We want a small folding camera drone for the web shop: a GPS quadcopter for people who have never flown and want holiday video. Ready to fly it must stay under 250 g, because that keeps it in the lightest European class. Folded, it should fit in 130 × 90 × 65 mm, for a jacket pocket and our small parcel. I need 15 minutes in the air on a charge, in dry weather, holding its place in a light breeze. The camera has to tilt by remote from level to at least 70° down, with a steady picture. It records to a microSD card and sends live video to a phone over 5 GHz Wi-Fi. Our hand controller talks on 2.4 GHz.

Returns will eat us alive if we're careless. Parcels get dropped, so it must survive a 1 m fall in its retail box. The arms must stay where they are put, open in flight and shut in the box. The battery charges from a USB-C lead, comes out by hand without tools, and can't go in the wrong way round. A customer should be able to change a broken blade with a small screwdriver.

We're planning 60,000 a year. It sells towards the cheap end, so cost matters a lot. An injection moulding firm with a hand assembly line will build it. They want simple open-and-shut tools, with side actions only where there's no way round them, and their tools won't fill edges that thin out to nothing.

## Design

## What 250 g and 15 minutes leave

I budget 216 g, which leaves 34 g in hand. Hover then takes 0.216 × 9.81 / 4 = 0.53 N a rotor. For climbing and wind I size each rotor for 1.1 N, about twice the weight in all.

Two 30 g pouch cells in series hold 7.4 V × 1.6 Ah = 11.8 Wh. At a mean draw of 42 W, landing with a tenth left, that gives 11.8 × 0.9 / 42 = 0.25 h. There is no power to waste, so the rotors must be large.

The load cases are full thrust on an arm, the drone's whole weight on one leg, and the parcel drop.

## Folding four rotors into a pocket

| Choice | Option | At the brief's limits | Result |
|---|---|---|---|
| Arm levels | Rear rotors 24 mm below the front ones | 116 × 79 × 55 mm folded | chosen |
| | All level, arms side by side | 74 mm over the pods, plus an 8.9 mm beam each side: 92 mm | too wide |
| Blades | Two hinged blades a rotor | lie along the arm | chosen |
| | One-piece propeller | reaches 60 mm behind the folded front motor: 167 mm | too long |
| Arm hold | Sprung cam with steep flanks | 0.18 N·m | chosen |
| | Flat friction face, same spring | 2 faces × 0.2 × 19 N × 3 mm = 23 mN·m | 0.4 N at the motor moves it |
| Tilt drive | Servo above the head, push rod | 31 mm wide | chosen |
| | Servo beside the head, on its axis | 15 + 22 = 37 mm in a 33 mm bay | too wide |

The two levels also let the discs overlap. Front and rear rotors are 110 mm apart, yet each disc is 119 mm across.

The price is a folding order: blades along the arms, then rear arms, then front arms, so that the front legs can pass.

## Arms that stay where they are put

Each arm turns on a 2.5 mm steel post pressed into the lower body. A screw with a 7 mm flange keeps it on. A spring pushes a three-lobed acetal cam up against teeth under the arm's eye. The same spring seats the eye on the flange.

The spring gives 5.7 N/mm × 3.4 mm = 19 N. The arm leaves the 52° flanks once the cam is 0.4 mm lower and the spring at 21.6 N. With friction of 0.2 that takes 21.6 N × 4.3 mm × tan 63° = 0.18 N·m. A 23° ramp draws it home over the last 20°.

The arm's neck is a 7 mm wide inverted channel. Full thrust stresses it to 64 N·mm / 7.6 mm³ = 8 MPa, low for glass-filled nylon. The whole weight on one front leg makes it 2.1 N × 62 mm / 7.6 mm³ = 17 MPa, also low.

| Axis | Needs | Has |
|---|---|---|
| Rotor | 5 mN·m in hover; × 1.1/0.53 = 10.4 at full thrust | 8 rated, 11 peak |
| Arm, swinging | 11 mN·m motor reaction | 0.18 N·m |
| Arm, lifting | 71 less 8 for its weight = 63 mN·m | 19 N × 3.5 mm = 66 |
| Camera tilt | 3.3 mN·m bias spring, plus a little imbalance | 8 rated, 15 peak |

The lifting margin is thin; an 8 mm flange must raise it to 76 mN·m. Past it, as with the whole weight on one leg, the bore's play of 0.06 mm over 6.5 mm lets the arm lean 0.5°.

## Rotors and blades

The motor is a bought 1503 outrunner, driving directly on two 682 ball bearings. A clip under the lower bearing keeps the shaft from lifting out.

Blades pivot 4.7 mm from the axis and run 55 mm to the tip. Spin holds them out, and a struck blade can swing back. The trailing edge ends in a 0.3 mm land so that the tool fills; that costs some drag. The tips pass the battery latches by about 3 mm.

## A camera that hangs soft

The head turns on two cradle pins, and a parallelogram push rod copies the servo's angle through 80°. A torsion spring takes up the linkage's play. Four hollow silicone balls carry the cradle. At an estimated 0.2 N/mm each, the 10 to 13 g unit floats at 40 to 45 Hz, well under the rotors' 155 to 225 Hz.

## A battery anyone can change

The pack slides in from the tail. Two pinch latches hold it, and foam buffers press it back onto them. The latches are centred below the pack's mid height, so an upside-down pack meets the shell. Four sprung forks meet blades on the flight board. The pack carries its own USB-C socket, fuse and protection board.

## Signals, heat and wires

The satellite receiver lies under a plastic deck panel. The 2.4 GHz antenna stands in the left front leg and the 5 GHz one in the right.

The motor drivers hang under the flight board, over floor windows in a path of air. The 1.5 W video module has a finned spreader behind belly slots. I estimate 6 W of driver loss at full thrust, so firmware allows that for 10 s only.

Three motor wires and a lamp pair, with an antenna lead in front, lie in each arm, which is open from below, so nothing is threaded along it. They pass round the hub and hang in a slack bow beside the battery, which pays out as the arm folds.

## Pieces and how they are made

| Pieces | Material | Process | What it asks |
|---|---|---|---|
| Shells, belly cover, deck panel, tray, arm covers | PC-ABS | injection moulding | walls of 1.0 to 1.5 mm, draft; slides only for the upper shell's nose slit and pinhole |
| Arms, blades | PA6-GF30 | injection moulding | arms open below; blades without a knife edge |
| Battery case, lid | PC-ABS V0 | injection moulding, ultrasonic weld | tongue with a melting ridge |
| Camera head, cradle, button | ABS | injection moulding | slides for the head's crank pins |
| Cams, push rod | acetal | injection moulding | they slide dry |
| Lamp lenses | PC | injection moulding | parted under the flange |
| Dampers; feet | silicone; NBR | rubber moulding | dampers are blown off their core pin |
| Springs | spring steel | coiling | closed ends on the detent spring |
| Lens ring | aluminium 5052 | stamping | flat |
| Heat spreader | aluminium 6063 | extrusion, sawn and drilled | constant section |
| Pads, buffers, cushion | foam, silicone | die cutting | flat sheet |
| Flight board | FR4 | four-layer board | arm and satellite plugs pressed on from above |

Motors, servo, camera, radio modules, cells, connectors and screws are bought.

## Putting together and repair

Arms, camera, battery and upper shell are built as units. Foam buffers and posts go into the lower body first, then springs, cams and arms; each hinge screw keeps its arm before the roof is on. Flight board, plugs and battery tray follow from above, then the camera from below. Six screws close the upper shell. The video module, spreader and belly cover go in from below, and blades and battery come last.

A blade is one screw. An arm is a workshop job, because its plug lies under the battery tray.

## Against the brief

| Target | Verdict |
|---|---|
| Under 250 g | not shown yet: 216 g is a budget; bought parts without the standard screws take 122 g, and the rest must be summed from the model |
| Folded 130 × 90 × 65 mm | met: 116 × 79 × 55 mm |
| 15 minutes | to be tested; 15.2 by calculation, almost no margin; above 42.6 W the cells must grow |
| Light breeze | to be tested; thrust is 2.1 times weight |
| Tilt of 70° | met: 80° |
| Steady picture | to be tested; the dampers stop only vibration, so roll needs electronic steadying, still to be specified |
| microSD, USB-C, both radio bands | met |
| Battery by hand, one way only | met: an estimated 3.5 N on each latch |
| Arms stay put | met against swinging in flight; lifting (66 against 63 mN·m, within a spring's tolerance until the flange grows) and the parcel to be tested |
| 1 m boxed drop | to be tested; a folded arm swings at 180 / 8 = 22 g, or 1 m stopped in 45 mm, so the box needs an insert that holds the arms, not drawn yet |
| Blade change | met: one screw |
| Simple tools, no knife edges | met: slides on two plastic mouldings |
| 60,000 a year at low cost | processes suit the volume; not costed |

The weak spots are the hinge's lifting margin, the short time at full thrust, the folding order that customers must learn, and motors and vents open to rain. Driver temperature has to be worked out, and the box must show the folding order.

design.py (build123d, millimetres) builds the pieces and their assembly, and ends with product, the parts list, where each made piece names the folder of its shop programs. Its other words: bodies: what moves as one, the first standing still; joins: how the copies of a body hold; joints: a tree, each at 0 in the pose drawn; stops: copies that meet at the end of a range; loops: pins that close a linkage; followers: pushed along until they touch; springs: their two ends; cables: drawn only; order: each copy with the way it comes from, and how far; show: about six seconds of the product at work; bends: pressed aside as the other moves; limbs: a latch, tab or flap that bends as part of its piece; yearly: how many are made in a year; spec: the ratings, loads, sizes and flows of such a product; drives: what moves each axis; tools: tool points with their payload; balances: it walks, flies, swims or balances. Part 1 of 3:

FILE: design.py
"""Folding GPS camera quadcopter. The nose points to -y, the aircraft's left is +x.

A hollow moulding is drawn as two bodies: its outside, with the recesses and holes seen from there, and its inside,
which is all the room on the open side of its seam, less bosses and ribs. The piece is the one less the other.
"""

import math
from functools import cache

from build123d import *


WALL = 1.1  # shells
THIN = 1.0  # arms and ribs
DRAFT = 1.0
LEAD_IN = 0.3  # on pins and their holes
PLAY = 0.2  # between mouldings that move or come apart
FIT, LOOSE_FIT = 0.06, 0.12  # where a pin or guide must run without shake, and where a spring takes up the play
END_PLAY = 0.5  # between faces that turn on each other and are placed by several pieces: hub and boss, bell and pod
FAR = 150  # beyond every piece

# Thread-forming screws: thread, pilot, clearance, well for the head, boss
SMALL = {"d": 1.4, "pilot": 1.1, "clear": 1.6, "well": 3.0, "boss": 3.0}
LARGE = {"d": 1.7, "pilot": 1.35, "clear": 1.9, "well": 3.5, "boss": 3.5}

# Rotors and hinges
CORNERS = [("front", 1), ("front", -1), ("rear", 1), ("rear", -1)]  # end, side
ROTOR_X = 78
ROTOR_Y = {"front": -55, "rear": 55}
BELL_TOP = {"front": 50, "rear": 26}
HINGE_X = 22.2
HINGE_Y = {"front": -22, "rear": 25}
NECK_Z = {"front": 36.8, "rear": 17.8}  # underside of the arm's eye
FOLD_WAY = {"front": 1, "rear": -1}  # the left front arm folds anticlockwise
STOWED = 85  # a folded arm's angle from abeam
REACH = {end: math.hypot(ROTOR_X - HINGE_X, ROTOR_Y[end] - y) for end, y in HINGE_Y.items()}
SWEEP = {end: math.degrees(math.atan2(abs(ROTOR_Y[end] - y), ROTOR_X - HINGE_X)) for end, y in HINGE_Y.items()}
FOLD = {end: STOWED + angle for end, angle in SWEEP.items()}

# Hinge and detent: z from the neck's underside, angles from the arm's axis toward the side that folds in
EYE_R, EYE_ROOM, HUB_D, HUB_FOOT = 4.8, 5.0, 4.3, -1.5  # the hub makes the arm's bore 6.5 long
SEAT_DEPTH, SPRING_SEAT = 5.6, -4.65  # to the outside of the hinge housing; the floor under the spring
PIN_D, PIN_HEAD, PIN_PRESS, PIN_THREAD = 2.5, (3.6, 0.4), 0.015, 6  # a binding post right through housing and eye
HINGE_FLANGE, HINGE_HEAD, HINGE_SCREW_LENGTH = (7, 0.5), (4, 1.5), 5
CAM_TOP, CAM_PLATE, CAM_LIFT, CAM_BEVEL, CAM_CATCH = 1.85, 0.9, 0.9, 0.15, 0.4  # a lobe's top on the flank, with room above it to take up the play of keys and stop; its travel, and how deep its steep flank catches
LOBES, LOBE_AT, LOBE_HALF, STEEP, SHALLOW = 3, 15, 20, 52, 23
TRACK_R, VALLEY_Z = (3.8, 4.75), 2.2  # the eye's three teeth, and the gaps between them
CAM_KEY, KEY_ANGLES = (3.2, 2.6, -3.3), (120, 240)  # inner radius, width and foot of the keys under two of the lobes
CUP, CUP_TOP, CUP_BORE = (4.8, 4.8), -0.25, 6.3  # round the spring: half sizes, rim and bore
SPRING = {"wire": 0.71, "outer": 6, "active_coils": 3, "free_length": 9, "fitted_length": round(CAM_TOP - CAM_PLATE - SPRING_SEAT, 2)}  # 19 N seated, 25 N over the teeth

# Body skin. Corners are (x, y, radius) of the +x half, from nose to tail.
TAIL = 36.5
DECK_ROWS = [  # y, crown, deck edge x and z, foot of its chamfer x and z, wing height at WING_X
    (-68, 1.2, 11.4, 40.1, 13.2, 39.7, 33.2),
    (-62, 1.1, 11.7, 43.3, 13.3, 42.9, 36.8),
    (-55, 0.9, 12.0, 46.1, 13.4, 45.5, 39.8),
    (-45, 0.6, 12.3, 48.6, 14.0, 47.1, 41.8),
    (-33, 0.5, 12.6, 50.0, 15.3, 47.3, 43.4),
    (-20, 0.4, 12.8, 50.6, 16.6, 47.0, 44.4),
    (-7, 0.4, 12.8, 50.7, 17.9, 45.9, 44.0),
    (8, 0.4, 12.8, 50.7, 19.2, 44.2, 42.2),
    (23, 0.4, 12.5, 50.5, 19.6, 43.2, 41.2),
    (39, 0.4, 12.2, 49.9, 19.6, 42.4, 40.4),
]
WING_X, WING_CROWN = 31, 0.8
FLANK_ROWS = [  # z, half width ahead, at the haunch and at the tail, y of the haunch and of the tail, the tail's bulge
    (20, 18.4, 18.55, 18.3, 29, TAIL + 0.05, 0.1),
    (32, 18.1, 18.0, 17.9, 29, TAIL - 0.15, 0.1),
    (41, 17.9, 17.0, 16.1, 28.6, TAIL - 0.35, 0.2),
    (47, 17.75, 15.2, 12.6, 27.6, TAIL - 1.1, 0.8),
    (52.5, 17.6, 12.4, 7.2, 25, TAIL - 4.0, 1.8),
]
FLANK_FROM = -30
HOOD = [(0, -65.4, 30), (20.7, -59.7, 16.2), (27, -20, 1.6), (12, -3.6, 0)]
HOOD_EDGE = 0.9
CHEEK_Z, CHEEK_FRONT = NECK_Z["front"] - SEAT_DEPTH, -43
HOUSING = [(13, 12.6, 0), (27.5, 20.6, 5), (27.5, 30, 8), (20.8, TAIL - 0.3, 2), (13, TAIL - 0.3, 0)]  # round the rear hinge
HOUSING_Z, HOUSING_EDGE, HOUSING_BLEND = (NECK_Z["rear"] - SEAT_DEPTH, 28.4), 1.3, 2.5
HOUSING_FALL = (18.5, 11, 5)  # from this x, abreast of the hinge, its roof falls away under the rear rotor: degrees outward and aft
SEAM_FRONT, SEAM_REAR, SEAM_CHEEK, SEAM_NOSE = NECK_Z["front"] - PLAY, 23, 33.8, 38.4
SEAM_AFT = [(-38, SEAM_CHEEK), (-35.8, SEAM_FRONT), (-13, SEAM_FRONT), (12, SEAM_REAR), (FAR, SEAM_REAR)]  # y, z
SEAM = [(-FAR, SEAM_NOSE), (-54, SEAM_NOSE), (-44.5, SEAM_CHEEK), *SEAM_AFT]
BELLY_SEAM, BELLY_Z, BELLY_CHAMFER = 10, 5, 3.6
TUB_LOW = [(15.2, -29.6, 6), (17.7, -13, 0), (18.1, 12, 0), (18.1, TAIL - 0.25, 1.6)]  # at the belly seam
TUB_HIGH = [(18.0, -33.4, 7), (18.05, -13, 0), (18.65, 12, 0), (18.65, TAIL + 0.3, 1.6)]
TUB_TOP = 40
BAY_X, BAY_BACK, BAY_TOP = 16.6, -31.9, 38  # the camera's room under the nose
FLOOR_Z = (12.2, 13.3)  # between video module and flight board

# Deck details
PANEL_X, PANEL_Y, PANEL_R, PANEL_GAP, PANEL_Z = 11.9, (-19.8, 12.7), 2.6, 0.15, 49.6
HOOK_Y, HOOK_X, HOOK_BARB, HOOK_Z = (-7.5, 0.5), (10.35, 11.5), 12.4, (42.7, 44.0)  # the panel's snap hooks
WELL_Z, LEDGE_X, LEAD_WAY = (42.5, 43.5), 7, (8.6, 0.7, 10, 45.6)  # floor of the satellite module's well; x, y and top of a way that its plug passes
SCOOP_X, SCOOP_Y, SCOOP_Z, SCOOP_R = 9.9, (-62, -44.6), (45.3, 47.0), 1.6
VENTS, VENT_PITCH, VENT_WIDTH, VENT_Y, VENT_TOP = 9, 2.05, 1.15, (-46.0, -42.6), 48.1
SLIT_X, SLIT_Z, SLIT_RIBS = 18.4, (39.8, 40.8), (-9.6, 0, 9.6)
PINHOLE = (-48, 41, 1.0)  # y, z, diameter, in the left cheek

# Fastenings of the body, as (x, y) on the left side
NOSE_SCREW, CHEEK_SCREW, TAIL_SCREW = (17.4, -51), (20.4, -36.3), (20.1, 32.6)  # a driver reaches them past the camera
CHEEK_JOINT, TAIL_JOINT = SEAM_CHEEK - 0.1, 20.6  # where the bosses of the two shells meet
BOARD_SCREWS = [(9.2, -24.6), (12, 31)]
BELLY_SCREWS, BELLY_JOINT = [(9.5, -19), (6.4, 30)], 7.6
HINGE_WEB_X, CROSS_RIB = 21.4, (-25, 42.5)  # from the cheek screw to the front hinge; y and underside of the rib between the hinges
STOP_CORE = (23.4, 31.4, 1.1)  # x, y and diameter of a hole that cores out the rear arm's stop
FLANK_RIBS = (-9, 8)  # y of the ribs that locate the upper shell
LEAD_DOOR, COAX_HOLE = 6.5, (-14.6, -7, 3.2, 4)  # half width of the camera leads' notch in the belly seam; x, y and size of a hole in the floor

# Arms: x from the hinge to the motor, +y toward the side that folds in, z from the eye's underside
NECK_H, NECK_HALF, NECK_EDGE = 5, 3.5, 0.5
EYE_PLATE, NECK_WALL, WIRE_WAY_TOP = 1.3, 1.35, 4.1
BEAM_SIDES = {"front": (-3.65, 5.2), "rear": (-4.3, 4.6)}
BEAM_TOP = {"front": (10.6, 10.5), "rear": (7.6, 4.3)}  # at the ramp and at the pod
BEAM_BOTTOM = {"front": (-0.4, -0.4), "rear": (-2.6, -5.2)}
BEAM_CHAMFER = {"front": (2.9, 2.0), "rear": (2.0, 1.3)}
STEP = {"front": (7.0, 13.8), "rear": (7.8, 14.8)}  # where the beam starts, on its outer and inner side
STEP_LEAN = 22
RAMP = (14.0, 17.0)  # the underside drops from the neck to the beam
GRIPS, GRIP_FROM_MOTOR, GRIP_PITCH, GRIP_SIZE, GRIP_SLANT = 3, 14.5, 3.0, (1.3, 4.2, 0.3), 18
DIMPLE = (7.8, 1.1, 0.4)  # on the rear neck: x, diameter, depth
POD_R, POD_BOTTOM = 9.2, 13.6  # depths count from the bell's top
POD_SEAT, POD_FLOOR = 9.2, 1.2
LEG_TOP = [(1.9, -4.7, 1), (6.0, -4.7, 1.4), (8.9, -1.7, 2.5), (8.9, 1.7, 2.5), (6.0, 4.7, 1.4), (1.9, 4.7, 1)]  # about the motor's axis
LEG_TIP = [(2.2, -2.1, 1), (4.9, -2.1, 1.1), (5.8, -1.1, 1.2), (5.8, 1.1, 1.2), (4.9, 2.1, 1.1), (2.2, 2.1, 1)]
BEAM_END_LEAN = 30  # it falls away toward the bell
LEG_CORE, LEG_NOTCH = 33, (1.6, 3)  # depth of its hollow; width and depth of the antenna lead's way into it
FOOT_X, FOOT_SIZE = 4.0, (3.6, 4.1, 1.8)
FOOT_PEG = (1.6, 1.6)
REAR_FOOT, REAR_FOOT_TOP = (15.3, 24), (5.2, 7)
COVER_SCREWS, COVER_SCREW_Y, COVER_WELL = (22, 42), 1.2, 1.4
LAMP_FROM_MOTOR, LAMP_Y = 14.6, 0.7
LAMP_LENS, LAMP_FLANGE, LAMP_POCKET = (3.2, 1.3), (4.8, 1.1), (2.5, 0.7)  # diameter and height

# Motor, a 1503 outrunner: z from the bell's top
BELL_D, BELL_H, BELL_WALL, BELL_PLATE = 17.3, 6.6, 0.55, 1.6
POD_RIM = BELL_H + END_PLAY
BELL_WINDOWS, BELL_WINDOW = (52, 128, 232, 308), (5.6, 22, 3.1)  # radius, arc and width
STATOR_D, STATOR_Z, TEETH, POLES, AIR_GAP = 14.2, (-6.1, -3.1), 9, 12, 0.2
SHAFT_D, BEARING_D, BEARING_H, BEARING_Z = 2, 5, 1.5, (-7.9, -3.7)  # 682 ball bearings
BASE_D, BASE_H, TUBE_D = 14.6, 2.2, 6
MOTOR_SCREW_R, MOTOR_SCREW_ANGLES, M16 = 5.5, (90, 180, 270), 1.6

# Blades: x from the pivot to the tip, +y leads, z from the bell's top
PIVOT_R, BLADE_EYE, BLADE_EYE_Z, BLADE_EYE_PARTING = 4.7, 5.9, (0.05, 4.1), 2.3
SHOULDER_D, SHOULDER_H, BLADE_SCREW_HEAD = 2.2, 3.8, (4.2, 0.6)
BLADE_ROWS = [  # x, leading edge y and z, trailing edge y and z, thickness; the tip rises over arm and hinge
    (1.5, 1.9, 2.8, -1.9, 1.7, 1.9),
    (4, 3.0, 3.4, -3.4, 1.4, 1.6),
    (7, 4.6, 4.1, -5.1, 1.0, 1.3),
    (11, 5.6, 4.6, -6.6, 0.6, 1.2),
    (17, 6.0, 4.6, -7.6, 0.4, 1.1),
    (25, 5.9, 4.6, -8.1, 0.8, 1.1),
    (33, 5.6, 4.7, -7.8, 1.7, 1.1),
    (41, 4.9, 4.8, -6.9, 2.7, 1.05),
    (48, 4.1, 4.9, -5.3, 3.7, 1.0),
    (53, 3.3, 5.0, -3.7, 4.4, 0.9),
    (55, 2.9, 5.0, -2.9, 4.5, 0.85),  # it ends 3 short of the tail and the battery's latches
]
BLADE_LAND, BLADE_CAMBER = 0.3, 0.035  # the trailing edge runs out to its land within a millimetre, so that it fills
BLADE_SWING = (-126, 129.2)  # an anticlockwise blade meets its twin, from radial
HUB_ANGLE = dict(zip(CORNERS, (35, -36, -49, 50)))
BLADE_SET = dict(zip(CORNERS, ((-3.2, -5.4), (1.8, 1.4), (0.7, -4.1), (-6.6, -7.5))))
STOW = {"front": (50, -5.9, -9.5), "rear": (46.5, -5.9, -5.4)}  # a left hub and its blades laid along their arm

# Camera: origin on the tilt axis
TILT_Y, TILT_Z, TILT = -49, 18.3, 80
HEAD_FRONT = [(0, 11, 7.7, 4), (4, 10.9, 7.5, 4), (7.8, 10.6, 6.8, 4.2), (10.2, 9.4, 5.5, 4.2)]  # depth, half width, half height, radius
HEAD_BACK = [(0, 11, 7.7, 4), (3, 10.92, 7.2, 3.4), (5.5, 10.8, 5.7, 2.6), (7, 10.3, 3.8, 2.2)]
HEAD_NOSE = -HEAD_FRONT[-1][0]
LENS_X, RING, RING_SEAT, APERTURE = 3.4, (9.1, 8.0, 0.5), 0.4, 6  # ring: outside, inside, thickness
MODULE_Y, MODULE_BARREL, MODULE_BOARD = (-8.7, 2.5), 7, 10  # image sensor with its lens
HEAD_SCREWS, HEAD_SCREW_SEAT = [(-5.8, 2.6), (-5.8, -2.6)], 1.2  # x, z
RIBBON_Z, RIBBON_SLOT = -4.2, (5, 1.2)
CRADLE = [(-8.8, -7.2, 7), (11.1, -7.2, 7), (11.1, 18.1, 2.5), (-5.2, 18.1, 2.5)]  # y, z, radius
CRADLE_X, EAR_X, CRADLE_EDGE = 15.6, 11.4, 2.2
HEAD_ROOM = 8.4  # its edges stop a head that is forced, before the push rod can pass dead centre
AXLE_D, AXLE_X, AXLE_SHOULDER = 2.2, 9.7, 3.6
CRADLE_SCREWS, CRADLE_BOSS = [(-8.0, 10.6), (12.7, 8)], {1: 4.5, -1: 1.4}  # y, z; the bosses' length on each half
SERVO_X, SERVO_Y, SERVO_Z, SERVO_AXIS = (-9.2, 5.8), (-3.1, 9.7), (9.3, 15.5), 12.4
CRANK_R, CRANK_PIN, HORN_PIN, CRANK_END, LINK_X, LINK_RIM = 4.2, 2, 1.4, -13.7, (-13.3, -11.4), 0.95
CRANK = (CRANK_R * math.cos(math.radians(TILT / 2)), -CRANK_R * math.sin(math.radians(TILT / 2)))  # y, z with the camera level
BIAS_WIRE, BIAS_R, BIAS_COILS, BIAS_PITCH, BIAS_X, BIAS_LEG = 0.3, 2.2, 6, 0.35, 11.6, 5  # torsion spring on the left axle
BIAS_WOUND, BIAS_PEG = 120, (3.5, 1.4, 12.9)  # 2 to 3.3 mN m lift the head against the linkage's play; z, diameter and end of its peg
BIAS_TURN = 180 - TILT / 2 - math.degrees(math.acos((BIAS_R + (BIAS_WIRE + CRANK_PIN) / 2) / CRANK_R))  # from one leg to the other, past whole coils
DAMPERS, LUG_Z = [(7, -8.4), (10, 13.9)], (14.45, 15.6)  # x, y
DAMPER_NECK, DAMPER_HEAD, DAMPER_TAIL = 2.4, 3.6, 4.2  # 30 Shore A, pulled through by its tail
DAMPER_BALL, DAMPER_WALL = (5.4, 2.3), 0.5  # hollow, 0.2 N/mm each: the camera floats at 45 Hz, under the rotors' 155 to 225

# Battery
PACK_X, PACK_Y, PACK_Z, PACK_SEAM, PACK_WALL, PACK_STEP = 13.9, (-28.6, 38.7), (19.3, 42.2), 32, THIN, 0.5
DIRECTOR = (0.4, 0.28, 0.14)  # foot and height of the ridge on the case's tongue, and the film that the ultrasonic weld makes of it
CAP_Y, CAP_ROWS = (TAIL + 0.05, 39.2), [(PACK_SEAM - 1, 14.5), (38.5, 14.4), (42.6, 14.3), (44.6, 11.6)]  # z, half width
LATCH_X, LATCH_Y, LATCH_Z, LATCH_TAPER = (14.7, 16.3), (23.5, 39.5), (24.5, 31.7), 0.5  # 3.5 N on each pad frees it, 9 N press it right in
PINCH_X, PINCH_TOP = (16, 17.3), 34
LATCH_BARB, LATCH_PRESS = (17.1, 34.9), 4.9  # x, y of its catch; degrees when pinched
CELL_SIZE, CELL_Y, CELL_TAB = (25, 60, 9.5), -22.6, (7.5, 5, 1.5)  # 10% of room above them to swell; x of the tabs and size of their slots
CUSHION = (2 * PACK_X - 3, 2 * CELL_SIZE[2], 1)  # squeezed by 30%
GUARD_Y = (-24.1, -23.3)  # protection board
USB_C = (8.94, 3.26, 7.35, 6.2)  # USB Type-C receptacle, mouth upward: width, height, length, mating depth
SOCKET_X, SOCKET_Y, SOCKET_TOP, SOCKET_EAR = 5.5, GUARD_Y[0] - USB_C[1], 25.6, (7, 0.9)  # the pack's blade socket; x and thickness of its ears
BLADES_X, CONTACT_Y, CONTACT_SIZE, CONTACT_TOP = (-3.9, -1.3, 1.3, 3.9), -26.4, (0.5, -27.2, -24.3), 24.2  # thickness and y of a blade
FORK_WIDTH, FORK_LEAF, FORK_Y, FORK_Z = 1.7, 0.15, (-27.3, -26.8, -23.8), (20.3, 24.6)  # the sprung contacts: mouth, waist and back
FORK_PRESS, FORK_MOUTH, FORK_FLAT = 0.1, 1.2, 0.2  # how far the blade spreads each leaf; width over the free tips, and length of the waist
CONNECTOR_Y = (-28.2, -23.6)
TRAY_Z, TRAY_X, TRAY_Y = (PACK_Z[0] - FIT - THIN, PACK_Z[0] - FIT), 13.7, (-29.3, 34.8)
TRAY_GUIDES, GUIDE_X, GUIDE_FLARE, GUIDE_TOP = ((-24.5, -19), (28.6, 34.4)), 13.82, (0.35, 2), 23.5  # 0.06 from the pack, at its nose and its tail
TRAY_WINDOWS = [(0, -13), (-7, -2.5), (-7, 11.5), (2, 20), (4.4, 29.6)]  # for air, and over the antenna's plug
FENCES, FENCE_TOP = ((-7, -2.8), (7.8, 15.6)), 38  # they keep the satellite lead's loop out of the pack's way
MOUTH_TOP = PACK_Z[1] + 2 * PLAY  # the pack lies on its tray, and passes under the tail with this room
BUFFER, BUFFER_AT = (5, 5, 3), (9.5, 35.6)  # foam that presses the pack back onto its latches: x and z

# Wires
PHASE_D, LAMP_LEAD_D, CORE_D, RIBBON_D, COAX_D, TAB_T = 0.8, 0.4, 0.6, 0.3, 0.8, 0.3
BUNDLE = [(0, 0.82), (-0.4, -0.4), (0.4, -0.4), (-0.4, 0.4), (0, -0.82), (0.4, 0.4)]  # across and up: lamp plus, three phases, lamp minus, antenna
BUNDLE_Y, BUNDLE_Z, BUNDLE_BEND, SIDE_WAY_X = -1.5, 3.08, 2.8, 15.4  # in the beam, in the eye, its bends, beside the battery
EYE_RUN = [(4.4, 1.05, 160), (1.5, 2.5, 152), (-0.8, 2.85, 194), (-3.7, 2.85, 162)]  # the bundle's x, y and direction round the hub
BOWS = {"front": [((17.6, -15.2, 39.2), (-1, 0.3, -0.5)), ((SIDE_WAY_X, -15.8, 35.6), (0, -0.6, -1)), ((15.2, -18.6, 30.6), (0, 0, -1)), ((15.3, -15.8, 25.8), (0, 0.7, -1))],
        "rear": [((17.6, 17.7, 22.3), (-1.2, -1, 0.1)), ((15.4, 16.2, 20.6), (-0.4, -0.1, -1)), ((15.2, 17.3, 17.8), (0.2, 1, -0.8))]}  # places and directions of the slack beside the left hinges, which pays out as the arms fold
SLEEVE_X, SLEEVE_D = (8.5, 14), (2.6, 2.2)  # round the bundle in the neck
SLEEVE_Z = NECK_H - THIN - SLEEVE_D[0] / 2
SLACK_BEND = 3  # of the loops left for plugging in
LINK_PLUG, RADIO_PLUG, VIDEO_RADIO_PLUG = (-6.5, 13.5), (6, 31.2), (-9.5, -7)  # mouth of a socket under the board; two U.FL sockets
PLUG_X, ARM_PLUG_Y, SATELLITE_PLUG_Y = 11.7, {"front": -12.5, "rear": 22.5}, 2.5  # where the wires leave the plugs, which are pressed in from above
ARM_PLUG, SATELLITE_PLUG = (5, 1.7, 5.8, 1.8), (6, 1.2, 4.5, 1.6)  # ways, pitch, depth and height, as Hirose DF65 and Molex Pico-EZmate

# Boards and modules
BOARD_Z, BOARD_T = 15, 1.0
BOARD = [(13.8, -28.2, 5), (15.3, -19, 0), (15.3, 34.4, 1.5)]
BOARD_HOLE, CONTACT_HOLE = 1.7, 1.1
BUTTON_Y, BUTTON_CAP, BUTTON_FLANGE, BUTTON_STEM, BUTTON_GAP = -21.4, 5.6, 7.2, 2.8, 0.3  # the gap keeps the switch free whatever the tolerances
SWITCH_W, SWITCH_BODY, SWITCH_H, SWITCH_BUTTON, SWITCH_TRAVEL = 6, 3.5, 4.3, 3.5, 0.25  # 6 x 6 tactile switch
VIDEO_X, VIDEO_Y, VIDEO_Z, SHIELD_Z = 12.5, (-15, 17), (10.4, 11.2), 8.75
VIDEO_POSTS, VIDEO_POST_D = [(9.9, -12), (-9.9, -12), (9.9, 14)], 2.9
VIDEO_SOCKETS = {"camera": (3.4, -1, 6), "servo": (-3.4, -1, 4), "flow": (2, 1, 5), "link": (LINK_PLUG[0], 1, 6)}  # x, end of the module, width
SHIELD = (-1.5, -9.5, 9)  # x of its near edge, y of its ends
SPREADER_X, SPREADER_Y, SPREADER_Z = 14, (-16, 17.5), (7.1, 8.0)  # a finned extrusion, open to the air through the belly
FINS, FIN_T, FIN_TIP, FIN_R = (1.3, 3.3, 5.3, 7.7, 12.1), 0.9, 5.8, 0.4  # x of the left ones
PAD_R, THERMAL_PAD = 1.5, 1  # the pad is squeezed by a quarter, and holds the module on its posts
CARD_Y, CARD_Z = (-1, 11), (8.6, 10.4)  # mouth for a microSD card, 11 x 1
FLOW_Y, FLOW_SIZE, FLOW_LENS = 22.6, (7, 4.5), 3.6
ANTENNA_X, ANTENNA_SIZE = 4.5, (1.2, 28)  # upright in each front leg
ANTENNA_END = POD_SEAT + LEG_CORE + 2  # it is glued into a socket below the leg's hollow
GPS_SIZE, GPS_Y, GPS_PAD, PATCH = (19, 27, 0.8), -3.5, (16, 22, 0.8), (18, 4)
SINK_SLOTS = (4, 6.6, 5.6)  # count, pitch, width: too narrow for a finger to reach the fins
BELLY_VENTS = ((6.4, 8.6, 10.8), 22.8, 1.2, 7)  # x, y, width and length, under the rear drivers


def outline(corners, inset=0.0):
    """A closed line through anticlockwise corners (x, y, radius), moved in by inset."""
    points, turns = [Vector(x, y) for x, y, _ in corners], []
    for before, here, after, (_, _, radius) in zip(points[-1:] + points, points, points[1:] + points[:1], corners):
        a, b = (here - before).normalized(), (after - here).normalized()
        angle = math.atan2(a.cross(b).Z, a.dot(b))
        here += Vector(-a.Y - b.Y, a.X + b.X) * (inset / (1 + a.dot(b)))
        radius = radius and max(radius - inset * math.copysign(1, angle), 0.2)
        run = radius * abs(math.tan(angle / 2))
        turns.append((here - a * run, a, here + b * run))
    edges = []
    for (start, way, end), following in zip(turns, turns[1:] + turns[:1]):
        if (end - start).length > 1e-6:
            edges.append(Edge.make_tangent_arc(start, way, end))
        edges.append(Edge.make_line(end, following[0]))
    return Wire(edges)


def whole(half):
    """The corners of both halves, from those of the +x half."""
    return half + [(-x, y, r) for x, y, r in reversed(half) if x]


def rect(x0, x1, y0, y1, r=0):
    return [(x0, y0, r), (x1, y0, r), (x1, y1, r), (x0, y1, r)]


def lean(height, draft=DRAFT):
    return abs(height) * math.tan(math.radians(draft))


def stack(levels, at=Plane.XY, ruled=True):
    """A loft through levels (corners, inset, height)."""
    return Solid.make_loft([at * outline(corners, inset).moved(Pos(0, 0, z)) for corners, inset, z in levels], ruled)


def block(corners, z0, z1, inset=0.0, draft=DRAFT, at=Plane.XY):
    """A prism that has its full size at z0 and narrows toward z1."""
    if not draft:
        return Solid.extrude(at * Face(outline(corners, inset)).moved(Pos(0, 0, z0)), at.z_dir * (z1 - z0))
    return stack([(corners, inset, z0), (corners, inset + lean(z1 - z0, draft), z1)], at)


def post(x, y, d, z0, z1, draft=DRAFT, at=Plane.XY):
    """A boss or core pin that has its diameter at z0 and narrows toward z1."""
    base = Plane(at.from_local_coords((x, y, z0)), at.x_dir, at.z_dir * math.copysign(1, z1 - z0))
    if not draft:
        return Solid.make_cylinder(d / 2, abs(z1 - z0), base)
    return Solid.make_cone(d / 2, d / 2 - lean(z1 - z0, draft), abs(z1 - z0), base)


def box(x0, x1, y0, y1, z0, z1):
    return Solid.make_box(x1 - x0, y1 - y0, z1 - z0, Plane((x0, y0, z0)))


def pair(*solids):
    """Features of the left side, with their twins on the right."""
    return [twin for solid in solids for twin in (solid, solid.mirror(Plane.YZ))]


def below(line):
    """All that lies under a line of (y, z) points."""
    corners = [(line[0][0], -FAR, 0), (line[-1][0], -FAR, 0), *((y, z, 0) for y, z in reversed(line))]
    return block(corners, -FAR, FAR, draft=0, at=Plane.YZ)


def above(line):
    corners = [*((y, z, 0) for y, z in line), (line[-1][0], FAR, 0), (line[0][0], FAR, 0)]
    return block(corners, -FAR, FAR, draft=0, at=Plane.YZ)


def slab(z0, z1):
    return box(-FAR, FAR, -FAR, FAR, z0, z1)


def around(x, y, width, length, r=0):
    return rect(x - width / 2, x + width / 2, y - length / 2, y + length / 2, r)


def polar(radius, angle):
    return Vector(radius, 0).rotate(Axis.Z, angle)


def hollowed(outside, inside, mirrored=None):
    with BuildPart() as piece:
        add(outside)
        add(inside, mode=Mode.SUBTRACT)
        if mirrored:
            mirror(about=mirrored, mode=Mode.REPLACE)
    return piece.part


# ---------------------------------------------------------------- skins

@cache
def deck(inset=0.0):
    """All that lies under the deck, its two chamfers and the wings."""
    sections = []
    for y, crown, deck_x, deck_z, foot_x, foot_z, wing_z in DECK_ROWS:
        drop = inset * (1.1 if y < CHEEK_FRONT else 1)
        ridge = Vector(0, y, deck_z + 2 * crown - drop)
        edge, foot = Vector(deck_x - 0.4 * inset, y, deck_z - drop), Vector(foot_x - 0.35 * inset, y, foot_z - 1.05 * drop)
        tip = Vector(WING_X, y, wing_z - 1.1 * drop)
        wing = (foot + tip) / 2 + Vector(0, 0, WING_CROWN)
        a, b, c, d = edge + (ridge - edge) * 0.06, edge + (foot - edge) * 0.2, edge + (foot - edge) * 0.85, foot + (wing - foot) * 0.06
        runs = [(a, edge, b), (b, c), (c, foot, d), (d, wing, tip), (tip, Vector(WING_X, y, 0))]
        other = [[Vector(-p.X, p.Y, p.Z) for p in reversed(run)] for run in reversed(runs)]
        runs = [*other, (other[-1][-1], ridge, a), *runs, (runs[-1][-1], other[0][0])]
        sections.append(Wire([Edge.make_bezier(*run) if len(run) == 3 else Edge.make_line(*run) for run in runs]))
    return Solid.make_loft(sections)


def hood(inset, z0, z1):
    """The plan of nose and wings, widest at the seam."""
    return block(whole(HOOD), z0, z1, inset - lean(z0 - SEAM_FRONT))


def housing(inset, z_from, z_to):
    """One rear hinge housing, from beyond the seam up or down to its rounded face."""
    way = math.copysign(1, z_to - z_from)
    solid = block(HOUSING, z_from, z_to - way * inset + 3 * (way > 0), inset - lean(z_from - SEAM_REAR))
    if way > 0:
        x, outward, aft = HOUSING_FALL
        solid = solid.split(Plane((x, HINGE_Y["rear"], z_to), z_dir=(lean(1, outward), lean(1, aft), 1)).offset(-inset), Keep.BOTTOM).solid()
    rim = solid.faces().sort_by(Axis.Z)[-1 if way > 0 else 0].edges().filter_by(lambda e: e.center().X > HOUSING[0][0] + 2)
    return solid if inset else solid.fillet(HOUSING_EDGE, rim)


@cache
def upper_skin(inset=0.0):
    flanks = [(whole([(ahead, FLANK_FROM, 0), (haunch, haunch_y, 6), (tail, tail_y, 1.5), (0, tail_y + bulge, 0.4 * tail**2 / bulge)]), inset * (1.2 if z > 45 else 1), z)
              for z, ahead, haunch, tail, haunch_y, tail_y, bulge in FLANK_ROWS]
    nose = hood(inset, CHEEK_Z, 54)
    skin = (stack(flanks, ruled=False).fuse(nose) & deck(inset)).solid()
    if not inset:
        brow = [e for e in skin.edges() if (e @ 0.5).Z > SLIT_Z[1] and (e @ 0.5).Y < -11 and abs((e % 0.5).Z) < 0.6 and nose.shell().distance_to(e @ 0.5) < 0.01]
        skin = skin.fillet(HOOD_EDGE, brow)
    skin = skin.fuse(*pair(housing(inset, SEAM_REAR - 4, HOUSING_Z[1]))).solid()
    cove = [e for e in skin.edges() if abs(abs((e @ 0.5).X) - HOUSING_FALL[0]) < 0.7 and abs((e @ 0.5).Z - HOUSING_Z[1]) < 1 and HOUSING[0][1] < (e @ 0.5).Y < TAIL - 3]
    return skin if inset else skin.fillet(HOUSING_BLEND, cove)  # the housings' roofs sweep up into the flanks


def tub(inset=0.0):
    return stack([(whole(TUB_LOW), inset, BELLY_SEAM), (whole(TUB_HIGH), inset, TUB_TOP)])


def lower_skin(inset=0.0):
    cheeks = hood(inset, TUB_TOP + 1, CHEEK_Z + inset)
    if not inset:
        cheeks = cheeks.fillet(HOOD_EDGE, cheeks.faces().sort_by(Axis.Z)[0].edges().filter_by(lambda e: e.center().Y < HOOD[-1][1] - 1))
    return tub(inset).fuse(cheeks, *pair(housing(inset, SEAM_REAR + 3, HOUSING_Z[0]))).solid()


def camera_bay(inset=0.0):
    plan = whole([(40, -80, 0), (40, CHEEK_FRONT, 0), (BAY_X, CHEEK_FRONT, 1.6), (BAY_X, BAY_BACK, 1.5)])
    return block(plan, BELLY_SEAM + 10, BAY_TOP + inset, -inset - lean(CHEEK_Z - BELLY_SEAM - 10))


def belly_skin(inset=0.0):
    plan = whole(TUB_LOW)
    return stack([(plan, inset - 0.06, BELLY_SEAM + 3), (plan, inset + 0.03, BELLY_SEAM - 1.2 + 0.4 * inset), (plan, BELLY_CHAMFER + 0.45 * inset, BELLY_Z + inset)])


def beam_level(table, end, x):
    """A height of the beam at x, between its values at the ramp and at the pod."""
    root, tip = table[end]
    return root + (tip - root) * (x - RAMP[1]) / (REACH[end] - POD_R - RAMP[1])


def underside(end, rise=0.0, neck_rise=0.0):
    """All that lies under an arm's belly line, raised by so much along the beam and along the neck."""
    ramp = [x + 0.3 * rise for x in RAMP]
    line = [(-FAR, neck_rise), (ramp[0], neck_rise), *((x, beam_level(BEAM_BOTTOM, end, x) + rise) for x in (ramp[1], FAR))]
    return below(line).rotate(Axis.Z, -90)


def neck(inset, x0, z0, z1):
    """The bar that runs from the eye into the beam."""
    low, top = (NECK_HALF - inset - lean(z, DRAFT * 0.6) for z in (z0, z1))
    edge = 0 if inset else NECK_EDGE
    return block([(-low, z0, 0), (low, z0, 0), (top, z1, edge), (-top, z1, edge)], x0, RAMP[1] + 2, draft=0, at=Plane.YZ)


def beam(end, inset=0.0):
    """The chamfered beam, from its slanted step to the motor's axis, running on below."""
    (outer, inner), (wide, high), low, levels = BEAM_SIDES[end], BEAM_CHAMFER[end], -9, []
    for x in (0, REACH[end]):
        top = beam_level(BEAM_TOP, end, x)
        levels.append(([(outer - lean(low), low, 0), (inner + lean(low), low, 0), (inner - lean(top), top, 0.7), (outer + wide, top, 1), (outer + lean(top - high), top - high, 1)], inset, x))
    solid, along = stack(levels, Plane.YZ), Vector(STEP[end][1] - STEP[end][0], inner - outer).normalized()
    for slope in (DRAFT, STEP_LEAN):
        normal = Vector(along.Y, -along.X, -lean(1, slope)).normalized()
        solid = solid.split(Plane(Vector(STEP[end][0], outer, NECK_H - 0.4) + normal * 2.2 * inset, z_dir=normal)).solid()  # a stout wall takes the neck's load
    return solid


def pod_z(end, depth):
    return BELL_TOP[end] - NECK_Z[end] - depth


def leg(inset=0.0):
    top, tip = pod_z("front", POD_BOTTOM), FOOT_SIZE[2] - NECK_Z["front"]
    return stack([(LEG_TOP, inset - 0.1, pod_z("front", POD_SEAT - 1)), (LEG_TOP, inset, top - 0.3), (LEG_TIP, inset, tip)]).moved(Pos(REACH["front"], 0))


def blade_curve(row, way):
    """Poles of a blade's upper (1) or lower (-1) face, or of its camber line (0), from the leading edge."""
    x, lead_y, lead_z, trail_y, trail_z, thickness = row
    lead, trail = Vector(x, lead_y, lead_z), Vector(x, trail_y, trail_z)
    camber = (lead - trail).length * BLADE_CAMBER
    return [lead + (trail - lead) * f + Vector(0, 0, camber * arch + way * depth / 2)
            for f, arch, depth in ((0, 0, 0.1), (0.01, 0, 1.3 * thickness), (0.3, 1.8, 1.15 * thickness), (0.65, 1.4, 0.7 * thickness), (0.97, 0.1, 1.5), (1, 0, BLADE_LAND))]


def blade_section(row):
    """A cambered aerofoil with a round nose."""
    upper, lower = blade_curve(row, 1), blade_curve(row, -1)[::-1]
    return Wire([Edge.make_bezier(*upper), Edge.make_line(upper[-1], lower[0]), Edge.make_bezier(*lower), Edge.make_line(lower[-1], upper[0])])


def head_skin(rows, way, inset=0.0):
    """The front (way 1) or the back (way -1) of the camera head."""
    return stack([(rect(-w, w, -h, h, r), inset, way * depth * (1 - inset / rows[-1][0])) for depth, w, h, r in rows], Plane.XZ, ruled=False)


def cradle_skin(inset=0.0):
    cup = block(CRADLE, -1, CRADLE_X - inset, inset, DRAFT * 0.7, Plane.YZ)
    return cup.fillet(CRADLE_EDGE - inset, cup.faces().sort_by(Axis.X)[-1].edges())


# ---------------------------------------------------------------- body

def arm_slot(end, z0, z1, draft):
    """What the left neck sweeps; its two ends are the arm's stops."""
    way, hinge, r, run = FOLD_WAY[end], Vector(HINGE_X, HINGE_Y[end]), NECK_HALF + 0.03, 12
    opened, folded = -way * SWEEP[end], way * STOWED
    a, b = hinge + polar(r, opened - way * 90), hinge + polar(r, folded + way * 90)
    points = [a, a + polar(run, opened), hinge + polar(1.5 * run, (opened + folded) / 2), b + polar(run, folded), b]
    return block([(p.X, p.Y, 0) for p in points[::way]], z0, z1, draft=draft)


def buttress(end, width, z0, z1):
    """Backs the stop of the open left arm, from its eye out to the wall."""
    way, r = FOLD_WAY[end], NECK_HALF + 0.12
    return block(rect(NECK_HALF + PLAY, 10, *sorted((-way * r, -way * (r + width)))), z0, z1, 0, -0.6 * DRAFT).moved(Pos(HINGE_X, HINGE_Y[end]) * Rot(0, 0, -way * SWEEP[end]))


def scoop(inset=0.0):
    slope = (SCOOP_Z[1] - SCOOP_Z[0]) / (SCOOP_Y[1] - SCOOP_Y[0])
    floor = Plane((0, SCOOP_Y[1], SCOOP_Z[1] - inset), z_dir=(0, -slope, 1))
    return block(rect(-SCOOP_X, SCOOP_X, *SCOOP_Y, SCOOP_R), 53, 42, -inset - 0.3, 3 * DRAFT).split(floor).solid()


def nose_slit():
    return box(-SLIT_X, SLIT_X, -FAR, CHEEK_FRONT - 5, *SLIT_Z).cut(hood(WALL + 0.3, CHEEK_Z, 50)).solid()


def cheek_hole():
    y, z, d = PINHOLE
    return post(y, z, d, BAY_X + 2, FAR, 0, Plane.YZ)


@cache
def upper_shell_outside():
    with BuildPart() as shell:
        add(upper_skin())
        add(scoop(), mode=Mode.SUBTRACT)
        well = block(rect(-PANEL_X, PANEL_X, *PANEL_Y, PANEL_R), 52, WELL_Z[1], -PANEL_GAP - lean(52 - PANEL_Z))
        ledges = [block(around(LEDGE_X, y, WALL + 0.2, 3), WELL_Z[0], PANEL_Z) for y in PANEL_Y]
        add(well.cut(*pair(*ledges)), mode=Mode.SUBTRACT)
        add([nose_slit(), cheek_hole()], mode=Mode.SUBTRACT)
    return shell.part


@cache
def upper_shell_inside():
    with BuildPart() as room:
        add([below(SEAM), upper_skin(WALL)])
        add(pair(arm_slot("front", SEAM_FRONT - 1, NECK_Z["front"] + NECK_H + PLAY, DRAFT * 0.6)))
        mouth = PACK_X + PLAY
        add(block([(-mouth - 0.3, 15, 0), (mouth + 0.3, 15, 0), (mouth, MOUTH_TOP, 1.8), (-mouth, MOUTH_TOP, 1.8)], -TAIL + 10, -TAIL - 8, draft=0, at=Plane.XZ))
        add(block(rect(-LATCH_X[1], LATCH_X[1], TAIL - 4, TAIL + 7), LATCH_Z[1] + 0.4, 16, -0.13, -0.6 * DRAFT))
        add(block(rect(-LATCH_BARB[0], LATCH_BARB[0], TAIL - 5, LATCH_BARB[1] + PLAY), LATCH_Z[1] + 0.4, 16, -0.1, -0.6 * DRAFT))  # square catches for the latches
        add([scoop(THIN), block(rect(-PANEL_X, PANEL_X, *PANEL_Y, PANEL_R), WELL_Z[0], 53, -THIN, -DRAFT)], mode=Mode.SUBTRACT)
        web = block(rect(HINGE_WEB_X - WALL / 2, HINGE_WEB_X + WALL / 2, CHEEK_SCREW[1], HINGE_Y["front"] - 2.8), CROSS_RIB[1], 53, 0, -0.6 * DRAFT)
        cross = block(around(0, CROSS_RIB[0], 2 * HINGE_X, WALL), CROSS_RIB[1], 53, 0, -0.6 * DRAFT)
        add([cross, *pair(web, buttress("front", 1.5, NECK_Z["front"], 50))], mode=Mode.SUBTRACT)  # they take the stop's and the pin's load to the screw
        for end, y in HINGE_Y.items():  # closed sockets for the heads of the hinge screws
            z, roof = NECK_Z[end] + NECK_H + HINGE_FLANGE[1] + FIT, 53 if end == "front" else HOUSING_Z[1] + 1
            add(pair(block(rect(HINGE_X - 3.4, HINGE_X + 9, y - 3.4, y + 3.4, 3), z, roof, 0, -DRAFT)), mode=Mode.SUBTRACT)
            socket = HINGE_HEAD[0] + 2 * FIT
            add(pair(post(HINGE_X, y, HINGE_FLANGE[0] + 0.3, z - 2, z), post(HINGE_X, y, socket + 2 * LEAD_IN + 0.1, z - 0.05, z + 0.6, 45), post(HINGE_X, y, socket, z - 0.1, z + HINGE_HEAD[1] + 0.4, 0.6 * DRAFT)))
        add(pair(post(HINGE_X, HINGE_Y["front"], 2 * EYE_ROOM, SEAM_FRONT - 1, NECK_Z["front"] + NECK_H + PLAY, 0.6 * DRAFT)))
        for (x, y), screw, z, roof, depth in ((NOSE_SCREW, SMALL, BAY_TOP + WALL, 50, 4.5), (CHEEK_SCREW, LARGE, CHEEK_JOINT, 50, 5.6), (TAIL_SCREW, LARGE, TAIL_JOINT, HOUSING_Z[1], 5.6)):
            add(pair(post(x, y, screw["boss"], z, roof, -0.7 * DRAFT)), mode=Mode.SUBTRACT)
            if screw is LARGE:  # joined to the wall
                add(pair((block(rect(x - 0.9, x + 6, y - 1.3, y + (1.3 if y < 0 else 6)), z, roof, 0, -DRAFT) & above(SEAM)).solid()), mode=Mode.SUBTRACT)
            add(pair(post(x, y, screw["pilot"] + 0.07, z - 0.5, z + depth, 0.6 * DRAFT)))
        ribs = [block(rect(x - THIN / 2, x + THIN / 2, -70, -55), SLIT_Z[0] - 0.5, 50, 0, -0.6 * DRAFT).cut(hood(WALL + 1.3, 51, CHEEK_Z)) for x in SLIT_RIBS]
        add(ribs, mode=Mode.SUBTRACT)  # they bridge the slit
        add(pair(block(rect(HOOK_X[0] - 0.7, PANEL_X + 2, HOOK_Y[0] - 0.5, HOOK_Y[1] + 0.5), WELL_Z[0] - 1, HOOK_Z[1] + PLAY)))  # catches, with room for the hooks to bend
        add(block(rect(LEAD_WAY[0], PANEL_X + 2, *LEAD_WAY[1:3]), WELL_Z[0] - 1, LEAD_WAY[3]))
        with Locations(*[((k - (VENTS - 1) / 2) * VENT_PITCH, 0) for k in range(VENTS)]):
            add(block(rect(-VENT_WIDTH / 2, VENT_WIDTH / 2, *VENT_Y), SCOOP_Z[0] - 1, VENT_TOP))
    return room.part


def make_upper_shell():
    return hollowed(upper_shell_outside(), upper_shell_inside())


def make_top_panel():
    with BuildPart() as panel:
        with BuildSketch(Plane.XY.offset(PANEL_Z)):
            with Locations((0, sum(PANEL_Y) / 2)):
                RectangleRounded(2 * PANEL_X, PANEL_Y[1] - PANEL_Y[0], PANEL_R)
            with Locations(*[(side * (HOOK_X[1] + 1), sum(HOOK_Y) / 2) for side in (1, -1)]):
                Rectangle(2, HOOK_Y[1] - HOOK_Y[0] + 2, mode=Mode.SUBTRACT)  # pry slots
        extrude(amount=3)
        add(deck(), mode=Mode.INTERSECT)
        hook = [(HOOK_X[0] + 0.06, HOOK_Z[0]), (HOOK_X[1] - 0.05, HOOK_Z[0]), (HOOK_BARB, HOOK_Z[1] - 0.2), (HOOK_BARB, HOOK_Z[1]), (HOOK_X[1] + 0.06, HOOK_Z[1]), (HOOK_X[1], PANEL_Z), (HOOK_X[0] - 0.05, PANEL_Z)]
        with BuildSketch(Plane.XZ.offset(-HOOK_Y[1])):
            Polygon(*hook, align=None)
            mirror(about=Plane.YZ)
        extrude(amount=HOOK_Y[1] - HOOK_Y[0])
    return panel.part


@cache
def lower_body_outside():
    with BuildPart() as body:
        add(lower_skin())
        add(camera_bay(), mode=Mode.SUBTRACT)
        hangers = [post(x, y, SMALL["boss"], BELLY_JOINT, FLOOR_Z[1], -DRAFT) for x, y in BELLY_SCREWS] + [post(x, y, SMALL["boss"], FLOOR_Z[0] - 2.9, FLOOR_Z[1], -DRAFT) for x, y in BOARD_SCREWS]
        add(block(whole(TUB_LOW), BELLY_SEAM - 1, FLOOR_Z[0], WALL - 0.1), mode=Mode.SUBTRACT)
        add(block(rect(-22, -VIDEO_X, *CARD_Y), CARD_Z[1], BELLY_SEAM - 1, 0, -DRAFT), mode=Mode.SUBTRACT)
        add(block(rect(-LEAD_DOOR, LEAD_DOOR, BAY_BACK, TUB_LOW[0][1] + 2), BELLY_SEAM - 1, FLOOR_Z[0]), mode=Mode.SUBTRACT)  # the camera's leads are laid in from below
        add(pair(*hangers))
        for end, y in HINGE_Y.items():
            z = NECK_Z[end] - SEAT_DEPTH
            add(pair(post(HINGE_X, y, PIN_HEAD[0] + 0.1, z + PIN_HEAD[1], z - 0.1, -DRAFT), post(HINGE_X, y, PIN_D - PIN_PRESS, z, NECK_Z[end], 0)), mode=Mode.SUBTRACT)
        for x, y in VIDEO_POSTS:
            add([post(x, y, VIDEO_POST_D, VIDEO_Z[1], SPREADER_Z[1]), post(x, y, VIDEO_POST_D + 1.4, FLOOR_Z[0] + 0.5, VIDEO_Z[1])])
            add(post(x, y, SMALL["pilot"] + 0.07, SPREADER_Z[1] - 1, FLOOR_Z[1] + 0.1, 0.7 * DRAFT), mode=Mode.SUBTRACT)
        add(pair(*(post(x, y, SMALL["pilot"] + 0.07, BELLY_JOINT - 1, FLOOR_Z[0], 0.7 * DRAFT) for x, y in BELLY_SCREWS)), mode=Mode.SUBTRACT)
        for (x, y), z, joint in ((CHEEK_SCREW, CHEEK_Z, CHEEK_JOINT), (TAIL_SCREW, HOUSING_Z[0], TAIL_JOINT)):
            add(pair(post(x, y, LARGE["well"], joint - THIN, z - 1, -0.6 * DRAFT), post(x, y, LARGE["clear"], z, joint + 1, 0)), mode=Mode.SUBTRACT)
        add(pair(post(*NOSE_SCREW, SMALL["clear"], BAY_TOP - 1, BAY_TOP + 2, 0), *(post(x, TILT_Y + y, DAMPER_NECK, BAY_TOP - 1, BAY_TOP + 2, 0) for x, y in DAMPERS)), mode=Mode.SUBTRACT)
        add(block(around(0, TILT_Y + 3, 22, 13, 3), BAY_TOP - 1, BAY_TOP + 2), mode=Mode.SUBTRACT)  # air from the nose
    return body.part

@cache
def lower_body_inside():
    seam = [(-FAR, BAY_TOP), (CHEEK_FRONT - 3, BAY_TOP), (CHEEK_FRONT - 0.5, SEAM_CHEEK), *SEAM_AFT]
    with BuildPart() as room:
        add([above(seam), lower_skin(WALL) & slab(FLOOR_Z[1], FAR)])
        add(camera_bay(WALL) & below(seam).fuse(hood(WALL + 0.15, CHEEK_Z, 45)), mode=Mode.SUBTRACT)  # the nose plate and its walls
        add(pair(arm_slot("rear", NECK_Z["rear"] - PLAY, SEAM_REAR + 1, -DRAFT * 0.6)))
        windows = [rect(-5.6, 5.6, -28.3, BUTTON_Y + 3.8, 1), rect(-6.6, 6.6, -16.4, -6, 2),  # for the switch; air for the front drivers
                   rect(-11, 11, VIDEO_Y[1] + 0.5, 27.2, 1), rect(-11, -2, 7.5, VIDEO_Y[1] + 3, 1), around(*COAX_HOLE, 1)]  # air for the rear drivers; for the video link and antenna
        add([block(window, FLOOR_Z[1] + 0.1, FLOOR_Z[0]) for window in windows])
        add(block(rect(-PACK_X - PLAY, PACK_X + PLAY, TAIL - 4, FAR), TRAY_Z[1], SEAM_REAR + 1, 0, -DRAFT))
        add(block(rect(-6.5, 6.5, BAY_BACK - 1.2, BAY_BACK + 3), TILT_Z + 10, TUB_TOP + 2, 0, -DRAFT))  # air from the nose
        for end, y in HINGE_Y.items():
            z, floor = NECK_Z[end], NECK_Z[end] - SEAT_DEPTH + WALL / 2
            cup = block(rect(HINGE_X - CUP[0], HINGE_X + 9, y - CUP[1], y + CUP[1], 2.5), z + CUP_TOP - 0.05, floor, 0, -DRAFT)  # joined to the wall; it keys the cam
            keyways = [block(rect(2, 7, -(CAM_KEY[1] + LOOSE_FIT) / 2, (CAM_KEY[1] + LOOSE_FIT) / 2), floor - 1, z, 0, -0.5 * DRAFT).moved(Pos(HINGE_X, y) * Rot(0, 0, heading(end, 1) + FOLD_WAY[end] * (LOBE_AT + angle)))
                       for angle in KEY_ANGLES]
            add(pair(post(HINGE_X, y, 2 * EYE_ROOM - 0.1, z + CUP_TOP, z + NECK_H + 1, -0.6 * DRAFT), post(HINGE_X, y, CUP_BORE - 0.1, z + SPRING_SEAT, z, -0.6 * DRAFT)))
            add(pair(*cup.cut(post(HINGE_X, y, CUP_BORE, floor - 1, z, -0.6 * DRAFT), *keyways).solids(), post(HINGE_X, y, HUB_D, z + HUB_FOOT - END_PLAY, floor, -0.6 * DRAFT)), mode=Mode.SUBTRACT)
        seats = [block(rect(BAY_X + 0.5, HINGE_X + 4, CHEEK_SCREW[1] - 2.7, CHEEK_SCREW[1] + 2.7), CHEEK_JOINT, CHEEK_Z + 0.5, 0, -DRAFT),
                 block(rect(TAIL_SCREW[0] - 2.6, TAIL_SCREW[0] + 2.7, TAIL_SCREW[1] - 3.3, TAIL + 2, 1.2), TAIL_JOINT, HOUSING_Z[0] + 0.5, 0, -0.6 * DRAFT)]
        seats[1] -= post(HINGE_X, HINGE_Y["rear"], 2 * EYE_ROOM, NECK_Z["rear"] + CUP_TOP + 0.1, SEAM_REAR, -0.6 * DRAFT)
        seats.append(block(rect(HINGE_X, HINGE_X + 9, HINGE_Y["rear"] + 4, TAIL_SCREW[1]), NECK_Z["rear"] + CUP_TOP - 0.05, HOUSING_Z[0] + 0.5, 0, -DRAFT))
        add(pair(*seats, buttress("rear", 3.6, TAIL_JOINT, HOUSING_Z[0] + 0.5), buttress("rear", 1.8, SEAM_REAR - PLAY, HOUSING_Z[0] + 0.5), *(post(x, y, SMALL["boss"] + 0.4, BOARD_Z, FLOOR_Z[0], -DRAFT) for x, y in BOARD_SCREWS)), mode=Mode.SUBTRACT)
        add(pair(post(*STOP_CORE, HOUSING_Z[0] + WALL, SEAM_REAR + 1, -0.5 * DRAFT)))
        add(pair(*(post(x, y, SMALL["pilot"] + 0.07, BOARD_Z + 1, FLOOR_Z[0] - 1.8, 0.7 * DRAFT) for x, y in BOARD_SCREWS)))
        for y in FLANK_RIBS:
            (y0, z0), (y1, z1) = SEAM_AFT[2:4]
            z = z0 + (z1 - z0) * (y - y0) / (y1 - y0)
            rib = block(rect(15.8, 19, y - 0.45, y + 0.45), z + 2, FLOOR_Z[0], 0, -0.6 * DRAFT)
            add(pair(rib.cut(block(rect(16.7, 22, y - 3, y + 3), z - 0.6, z + 3, 0, -DRAFT)).solid()), mode=Mode.SUBTRACT)
    return room.part


def make_lower_body():
    return hollowed(lower_body_outside(), lower_body_inside())


def rear_foot(inset, z):
    width, length, height = FOOT_SIZE
    foot = stack([(around(*REAR_FOOT, *REAR_FOOT_TOP, 2), inset, BELLY_SEAM - 0.4), (around(*REAR_FOOT, width + 0.2, length + 0.2, 1.4), inset, height)])
    return (foot & slab(z, FAR)).solid()


@cache
def belly_cover_outside():
    (count, pitch, slot), (vents_x, vents_y, width, length) = SINK_SLOTS, BELLY_VENTS
    with BuildPart() as cover:
        add([belly_skin(), *pair(rear_foot(0, 0))])
        add(pair(post(*REAR_FOOT, FOOT_PEG[0], 0, FOOT_SIZE[2] + FOOT_PEG[1] + PLAY, 0)), mode=Mode.SUBTRACT)
        for x, y in BELLY_SCREWS:
            add(pair(post(x, y, SMALL["well"], BELLY_JOINT - WALL, 0, -DRAFT), post(x, y, SMALL["clear"], 0, BELLY_SEAM, 0)), mode=Mode.SUBTRACT)
        with BuildSketch(Plane.XY.offset(BELLY_Z - 1)):
            with Locations((0, sum(SPREADER_Y) / 2)):
                with GridLocations(pitch, 0, count, 1):
                    RectangleRounded(slot, SPREADER_Y[1] - SPREADER_Y[0] + 0.6, 0.4)
            with Locations(*twins([(x, vents_y) for x in vents_x])):
                SlotOverall(length, width, rotation=90)
            with Locations((0, BUTTON_Y)):
                Circle((BUTTON_CAP + 0.3) / 2)
            with Locations((0, FLOW_Y)):
                Circle((FLOW_LENS + 0.4) / 2)
        extrude(amount=WALL + 1.3, mode=Mode.SUBTRACT)
    return cover.part


@cache
def belly_cover_inside():
    floor = BELLY_Z + WALL
    with BuildPart() as room:
        add([slab(BELLY_SEAM, FAR), belly_skin(WALL), *pair(rear_foot(THIN, BELLY_Z - 0.4))])
        add(block(rect(-22, -VIDEO_X, *CARD_Y), CARD_Z[0], BELLY_SEAM + 1, 0, -DRAFT))
        add(pair(*(post(x, y, SMALL["well"] + 1.8, BELLY_JOINT, BELLY_Z, -DRAFT) for x, y in BELLY_SCREWS)), mode=Mode.SUBTRACT)
        fence = around(0, FLOW_Y, FLOW_SIZE[0] + PLAY, FLOW_SIZE[0] + PLAY)
        add(block(fence, floor + 1.4, BELLY_Z, -0.9, -DRAFT).cut(block(fence, BELLY_Z - 1, floor + 2, 0, -DRAFT)), mode=Mode.SUBTRACT)
        for y in (-11, 16):  # ribs that locate it in the lower body
            rib = block(rect(14.2, 19, y - 0.5, y + 0.5), BELLY_SEAM + 1.2, BELLY_Z, 0, -DRAFT)
            add(pair(rib.cut(block(rect(16.5, 22, y - 3, y + 3), BELLY_SEAM - 0.2, BELLY_SEAM + 3, 0, -DRAFT)).solid()), mode=Mode.SUBTRACT)
    return room.part


def make_belly_cover():
    return hollowed(belly_cover_outside(), belly_cover_inside())


def make_battery_tray():
    (low, top), (flare, run) = TRAY_Z, GUIDE_FLARE
    side_x = GUIDE_X + flare + THIN
    with BuildPart() as tray:
        with BuildSketch(Plane.XY.offset(low)):
            add(Face(outline(whole([(TRAY_X, TRAY_Y[0], 4.5), (TRAY_X, TRAY_Y[1], 1)]))))
            with Locations((0, sum(CONNECTOR_Y) / 2)):
                Rectangle(2 * SOCKET_X + PLAY, CONNECTOR_Y[1] - CONNECTOR_Y[0] + PLAY, mode=Mode.SUBTRACT)  # it backs the connector on all sides
            with Locations(*TRAY_WINDOWS):
                RectangleRounded(8, 8, 2, mode=Mode.SUBTRACT)
            with Locations(*twins([(TRAY_X + 1, y) for y in ARM_PLUG_Y.values()])):
                RectangleRounded(6, socket_width(ARM_PLUG), 1, mode=Mode.SUBTRACT)  # the arms' wires rise here
            with Locations((TRAY_X, SATELLITE_PLUG_Y)):
                RectangleRounded(2 * (TRAY_X - PLUG_X + SATELLITE_PLUG[2] + 1), socket_width(SATELLITE_PLUG) + 0.6, 1, mode=Mode.SUBTRACT)  # the satellite socket stays open from above
            for sides, (y0, y1) in [*(((1, -1), ys) for ys in TRAY_GUIDES), *(((1,), ys) for ys in FENCES)]:
                with Locations(*[(side * (side_x - 1.5), (y0 + y1) / 2) for side in sides]):
                    Rectangle(3, y1 - y0)
        extrude(amount=top - low)
        for y0, y1 in TRAY_GUIDES:  # each flares toward the pack as it comes in
            add(pair(block([(GUIDE_X, y0, 0), (side_x, y0, 0), (side_x, y1, 0), (GUIDE_X + flare, y1, 0), (GUIDE_X, y1 - run, 0)], top, GUIDE_TOP, 0, 0.6 * DRAFT)))
        add([block(rect(PACK_X, side_x, *ys, 0.4), top, FENCE_TOP, 0, 0.5 * DRAFT) for ys in FENCES])
        for x, y in BOARD_SCREWS:
            add(pair(post(x, y, SMALL["well"] + 1.9, low, BOARD_Z + BOARD_T)))
            add(pair(post(x, y, SMALL["well"], BOARD_Z + BOARD_T + THIN, top + 0.1, -DRAFT), post(x, y, SMALL["clear"], BOARD_Z, top, 0)), mode=Mode.SUBTRACT)
    return tray.part


def make_power_button():
    with BuildPart() as button:
        add([post(0, 0, BUTTON_CAP, WALL, 0), post(0, 0, BUTTON_FLANGE, WALL, WALL + 0.9), post(0, 0, BUTTON_STEM, WALL + 0.5, BOARD_Z - SWITCH_H - BUTTON_GAP - BELLY_Z)])
        fillet(button.edges().sort_by(Axis.Z)[0], 0.3)
    return button.part


def make_foot():
    width, length, height = FOOT_SIZE
    with BuildPart() as foot:
        with BuildSketch():
            RectangleRounded(width, length, 1.4)
        extrude(amount=height)
        fillet(foot.edges().group_by(Axis.Z)[0], 0.5)
        add(post(0, 0, FOOT_PEG[0] - 0.05, height, height + FOOT_PEG[1], 0))
    return foot.part


# ---------------------------------------------------------------- arms

def cover_z(end, x):
    return beam_level(BEAM_BOTTOM, end, x)


def motor_holes(end):
    return [Vector(REACH[end], 0) + polar(MOTOR_SCREW_R, angle) for angle in MOTOR_SCREW_ANGLES]


@cache
def arm_outside(end):
    reach, rim, seat, bottom = REACH[end], pod_z(end, POD_RIM), pod_z(end, POD_SEAT), pod_z(end, POD_BOTTOM)
    with BuildPart() as arm:
        add(beam(end))
        add(post(reach, 0, 2 * POD_R + 0.2, rim, 15, -BEAM_END_LEAN), mode=Mode.SUBTRACT)
        add([neck(0, 0, -1, NECK_H), post(0, 0, 2 * EYE_R + 0.05, HUB_FOOT - 1, NECK_H, 0.6 * DRAFT)])
        add(post(0, 0, PIN_D + FIT, NECK_H + 1, HUB_FOOT - 2, 0), mode=Mode.SUBTRACT)
        add(post(reach, 0, 2 * (POD_R - lean(rim - bottom)), rim, -NECK_Z[end] - 1, -DRAFT))
        add(post(reach, 0, 2 * (POD_R - WALL), rim + 1, seat), mode=Mode.SUBTRACT)
        add([post(p.X, p.Y, M16 + 0.2, seat + 1, bottom, 0) for p in motor_holes(end)], mode=Mode.SUBTRACT)
        add(post(reach, 0, 2.4, seat + 1, bottom, 0), mode=Mode.SUBTRACT)
        width, length, depth = GRIP_SIZE
        for k in range(GRIPS):
            x, y = reach - GRIP_FROM_MOTOR - k * GRIP_PITCH, (BEAM_SIDES[end][0] + BEAM_CHAMFER[end][0] + BEAM_SIDES[end][1]) / 2 - 0.2
            with Locations(Location((x, y, beam_level(BEAM_TOP, end, x) - depth), (0, 0, GRIP_SLANT))):
                add(block(around(0, 0, width, length, 0.3), 0, 1, 0, -5), mode=Mode.SUBTRACT)
        if end == "front":
            add(leg(THIN + 0.1) & slab(seat - LEG_CORE, FAR), mode=Mode.SUBTRACT)
            add(post(reach + ANTENNA_X, 0, ANTENNA_SIZE[0] + PLAY, seat - LEG_CORE + 1, pod_z(end, ANTENNA_END)), mode=Mode.SUBTRACT)
            add(block(around(reach + 2.2, 0, 3.6, LEG_NOTCH[0]), seat + 0.5, seat - LEG_NOTCH[1]), mode=Mode.SUBTRACT)
        else:
            add(post(DIMPLE[0], 0, DIMPLE[1], NECK_H - DIMPLE[2], NECK_H + 0.1, 0), mode=Mode.SUBTRACT)
    return arm.part
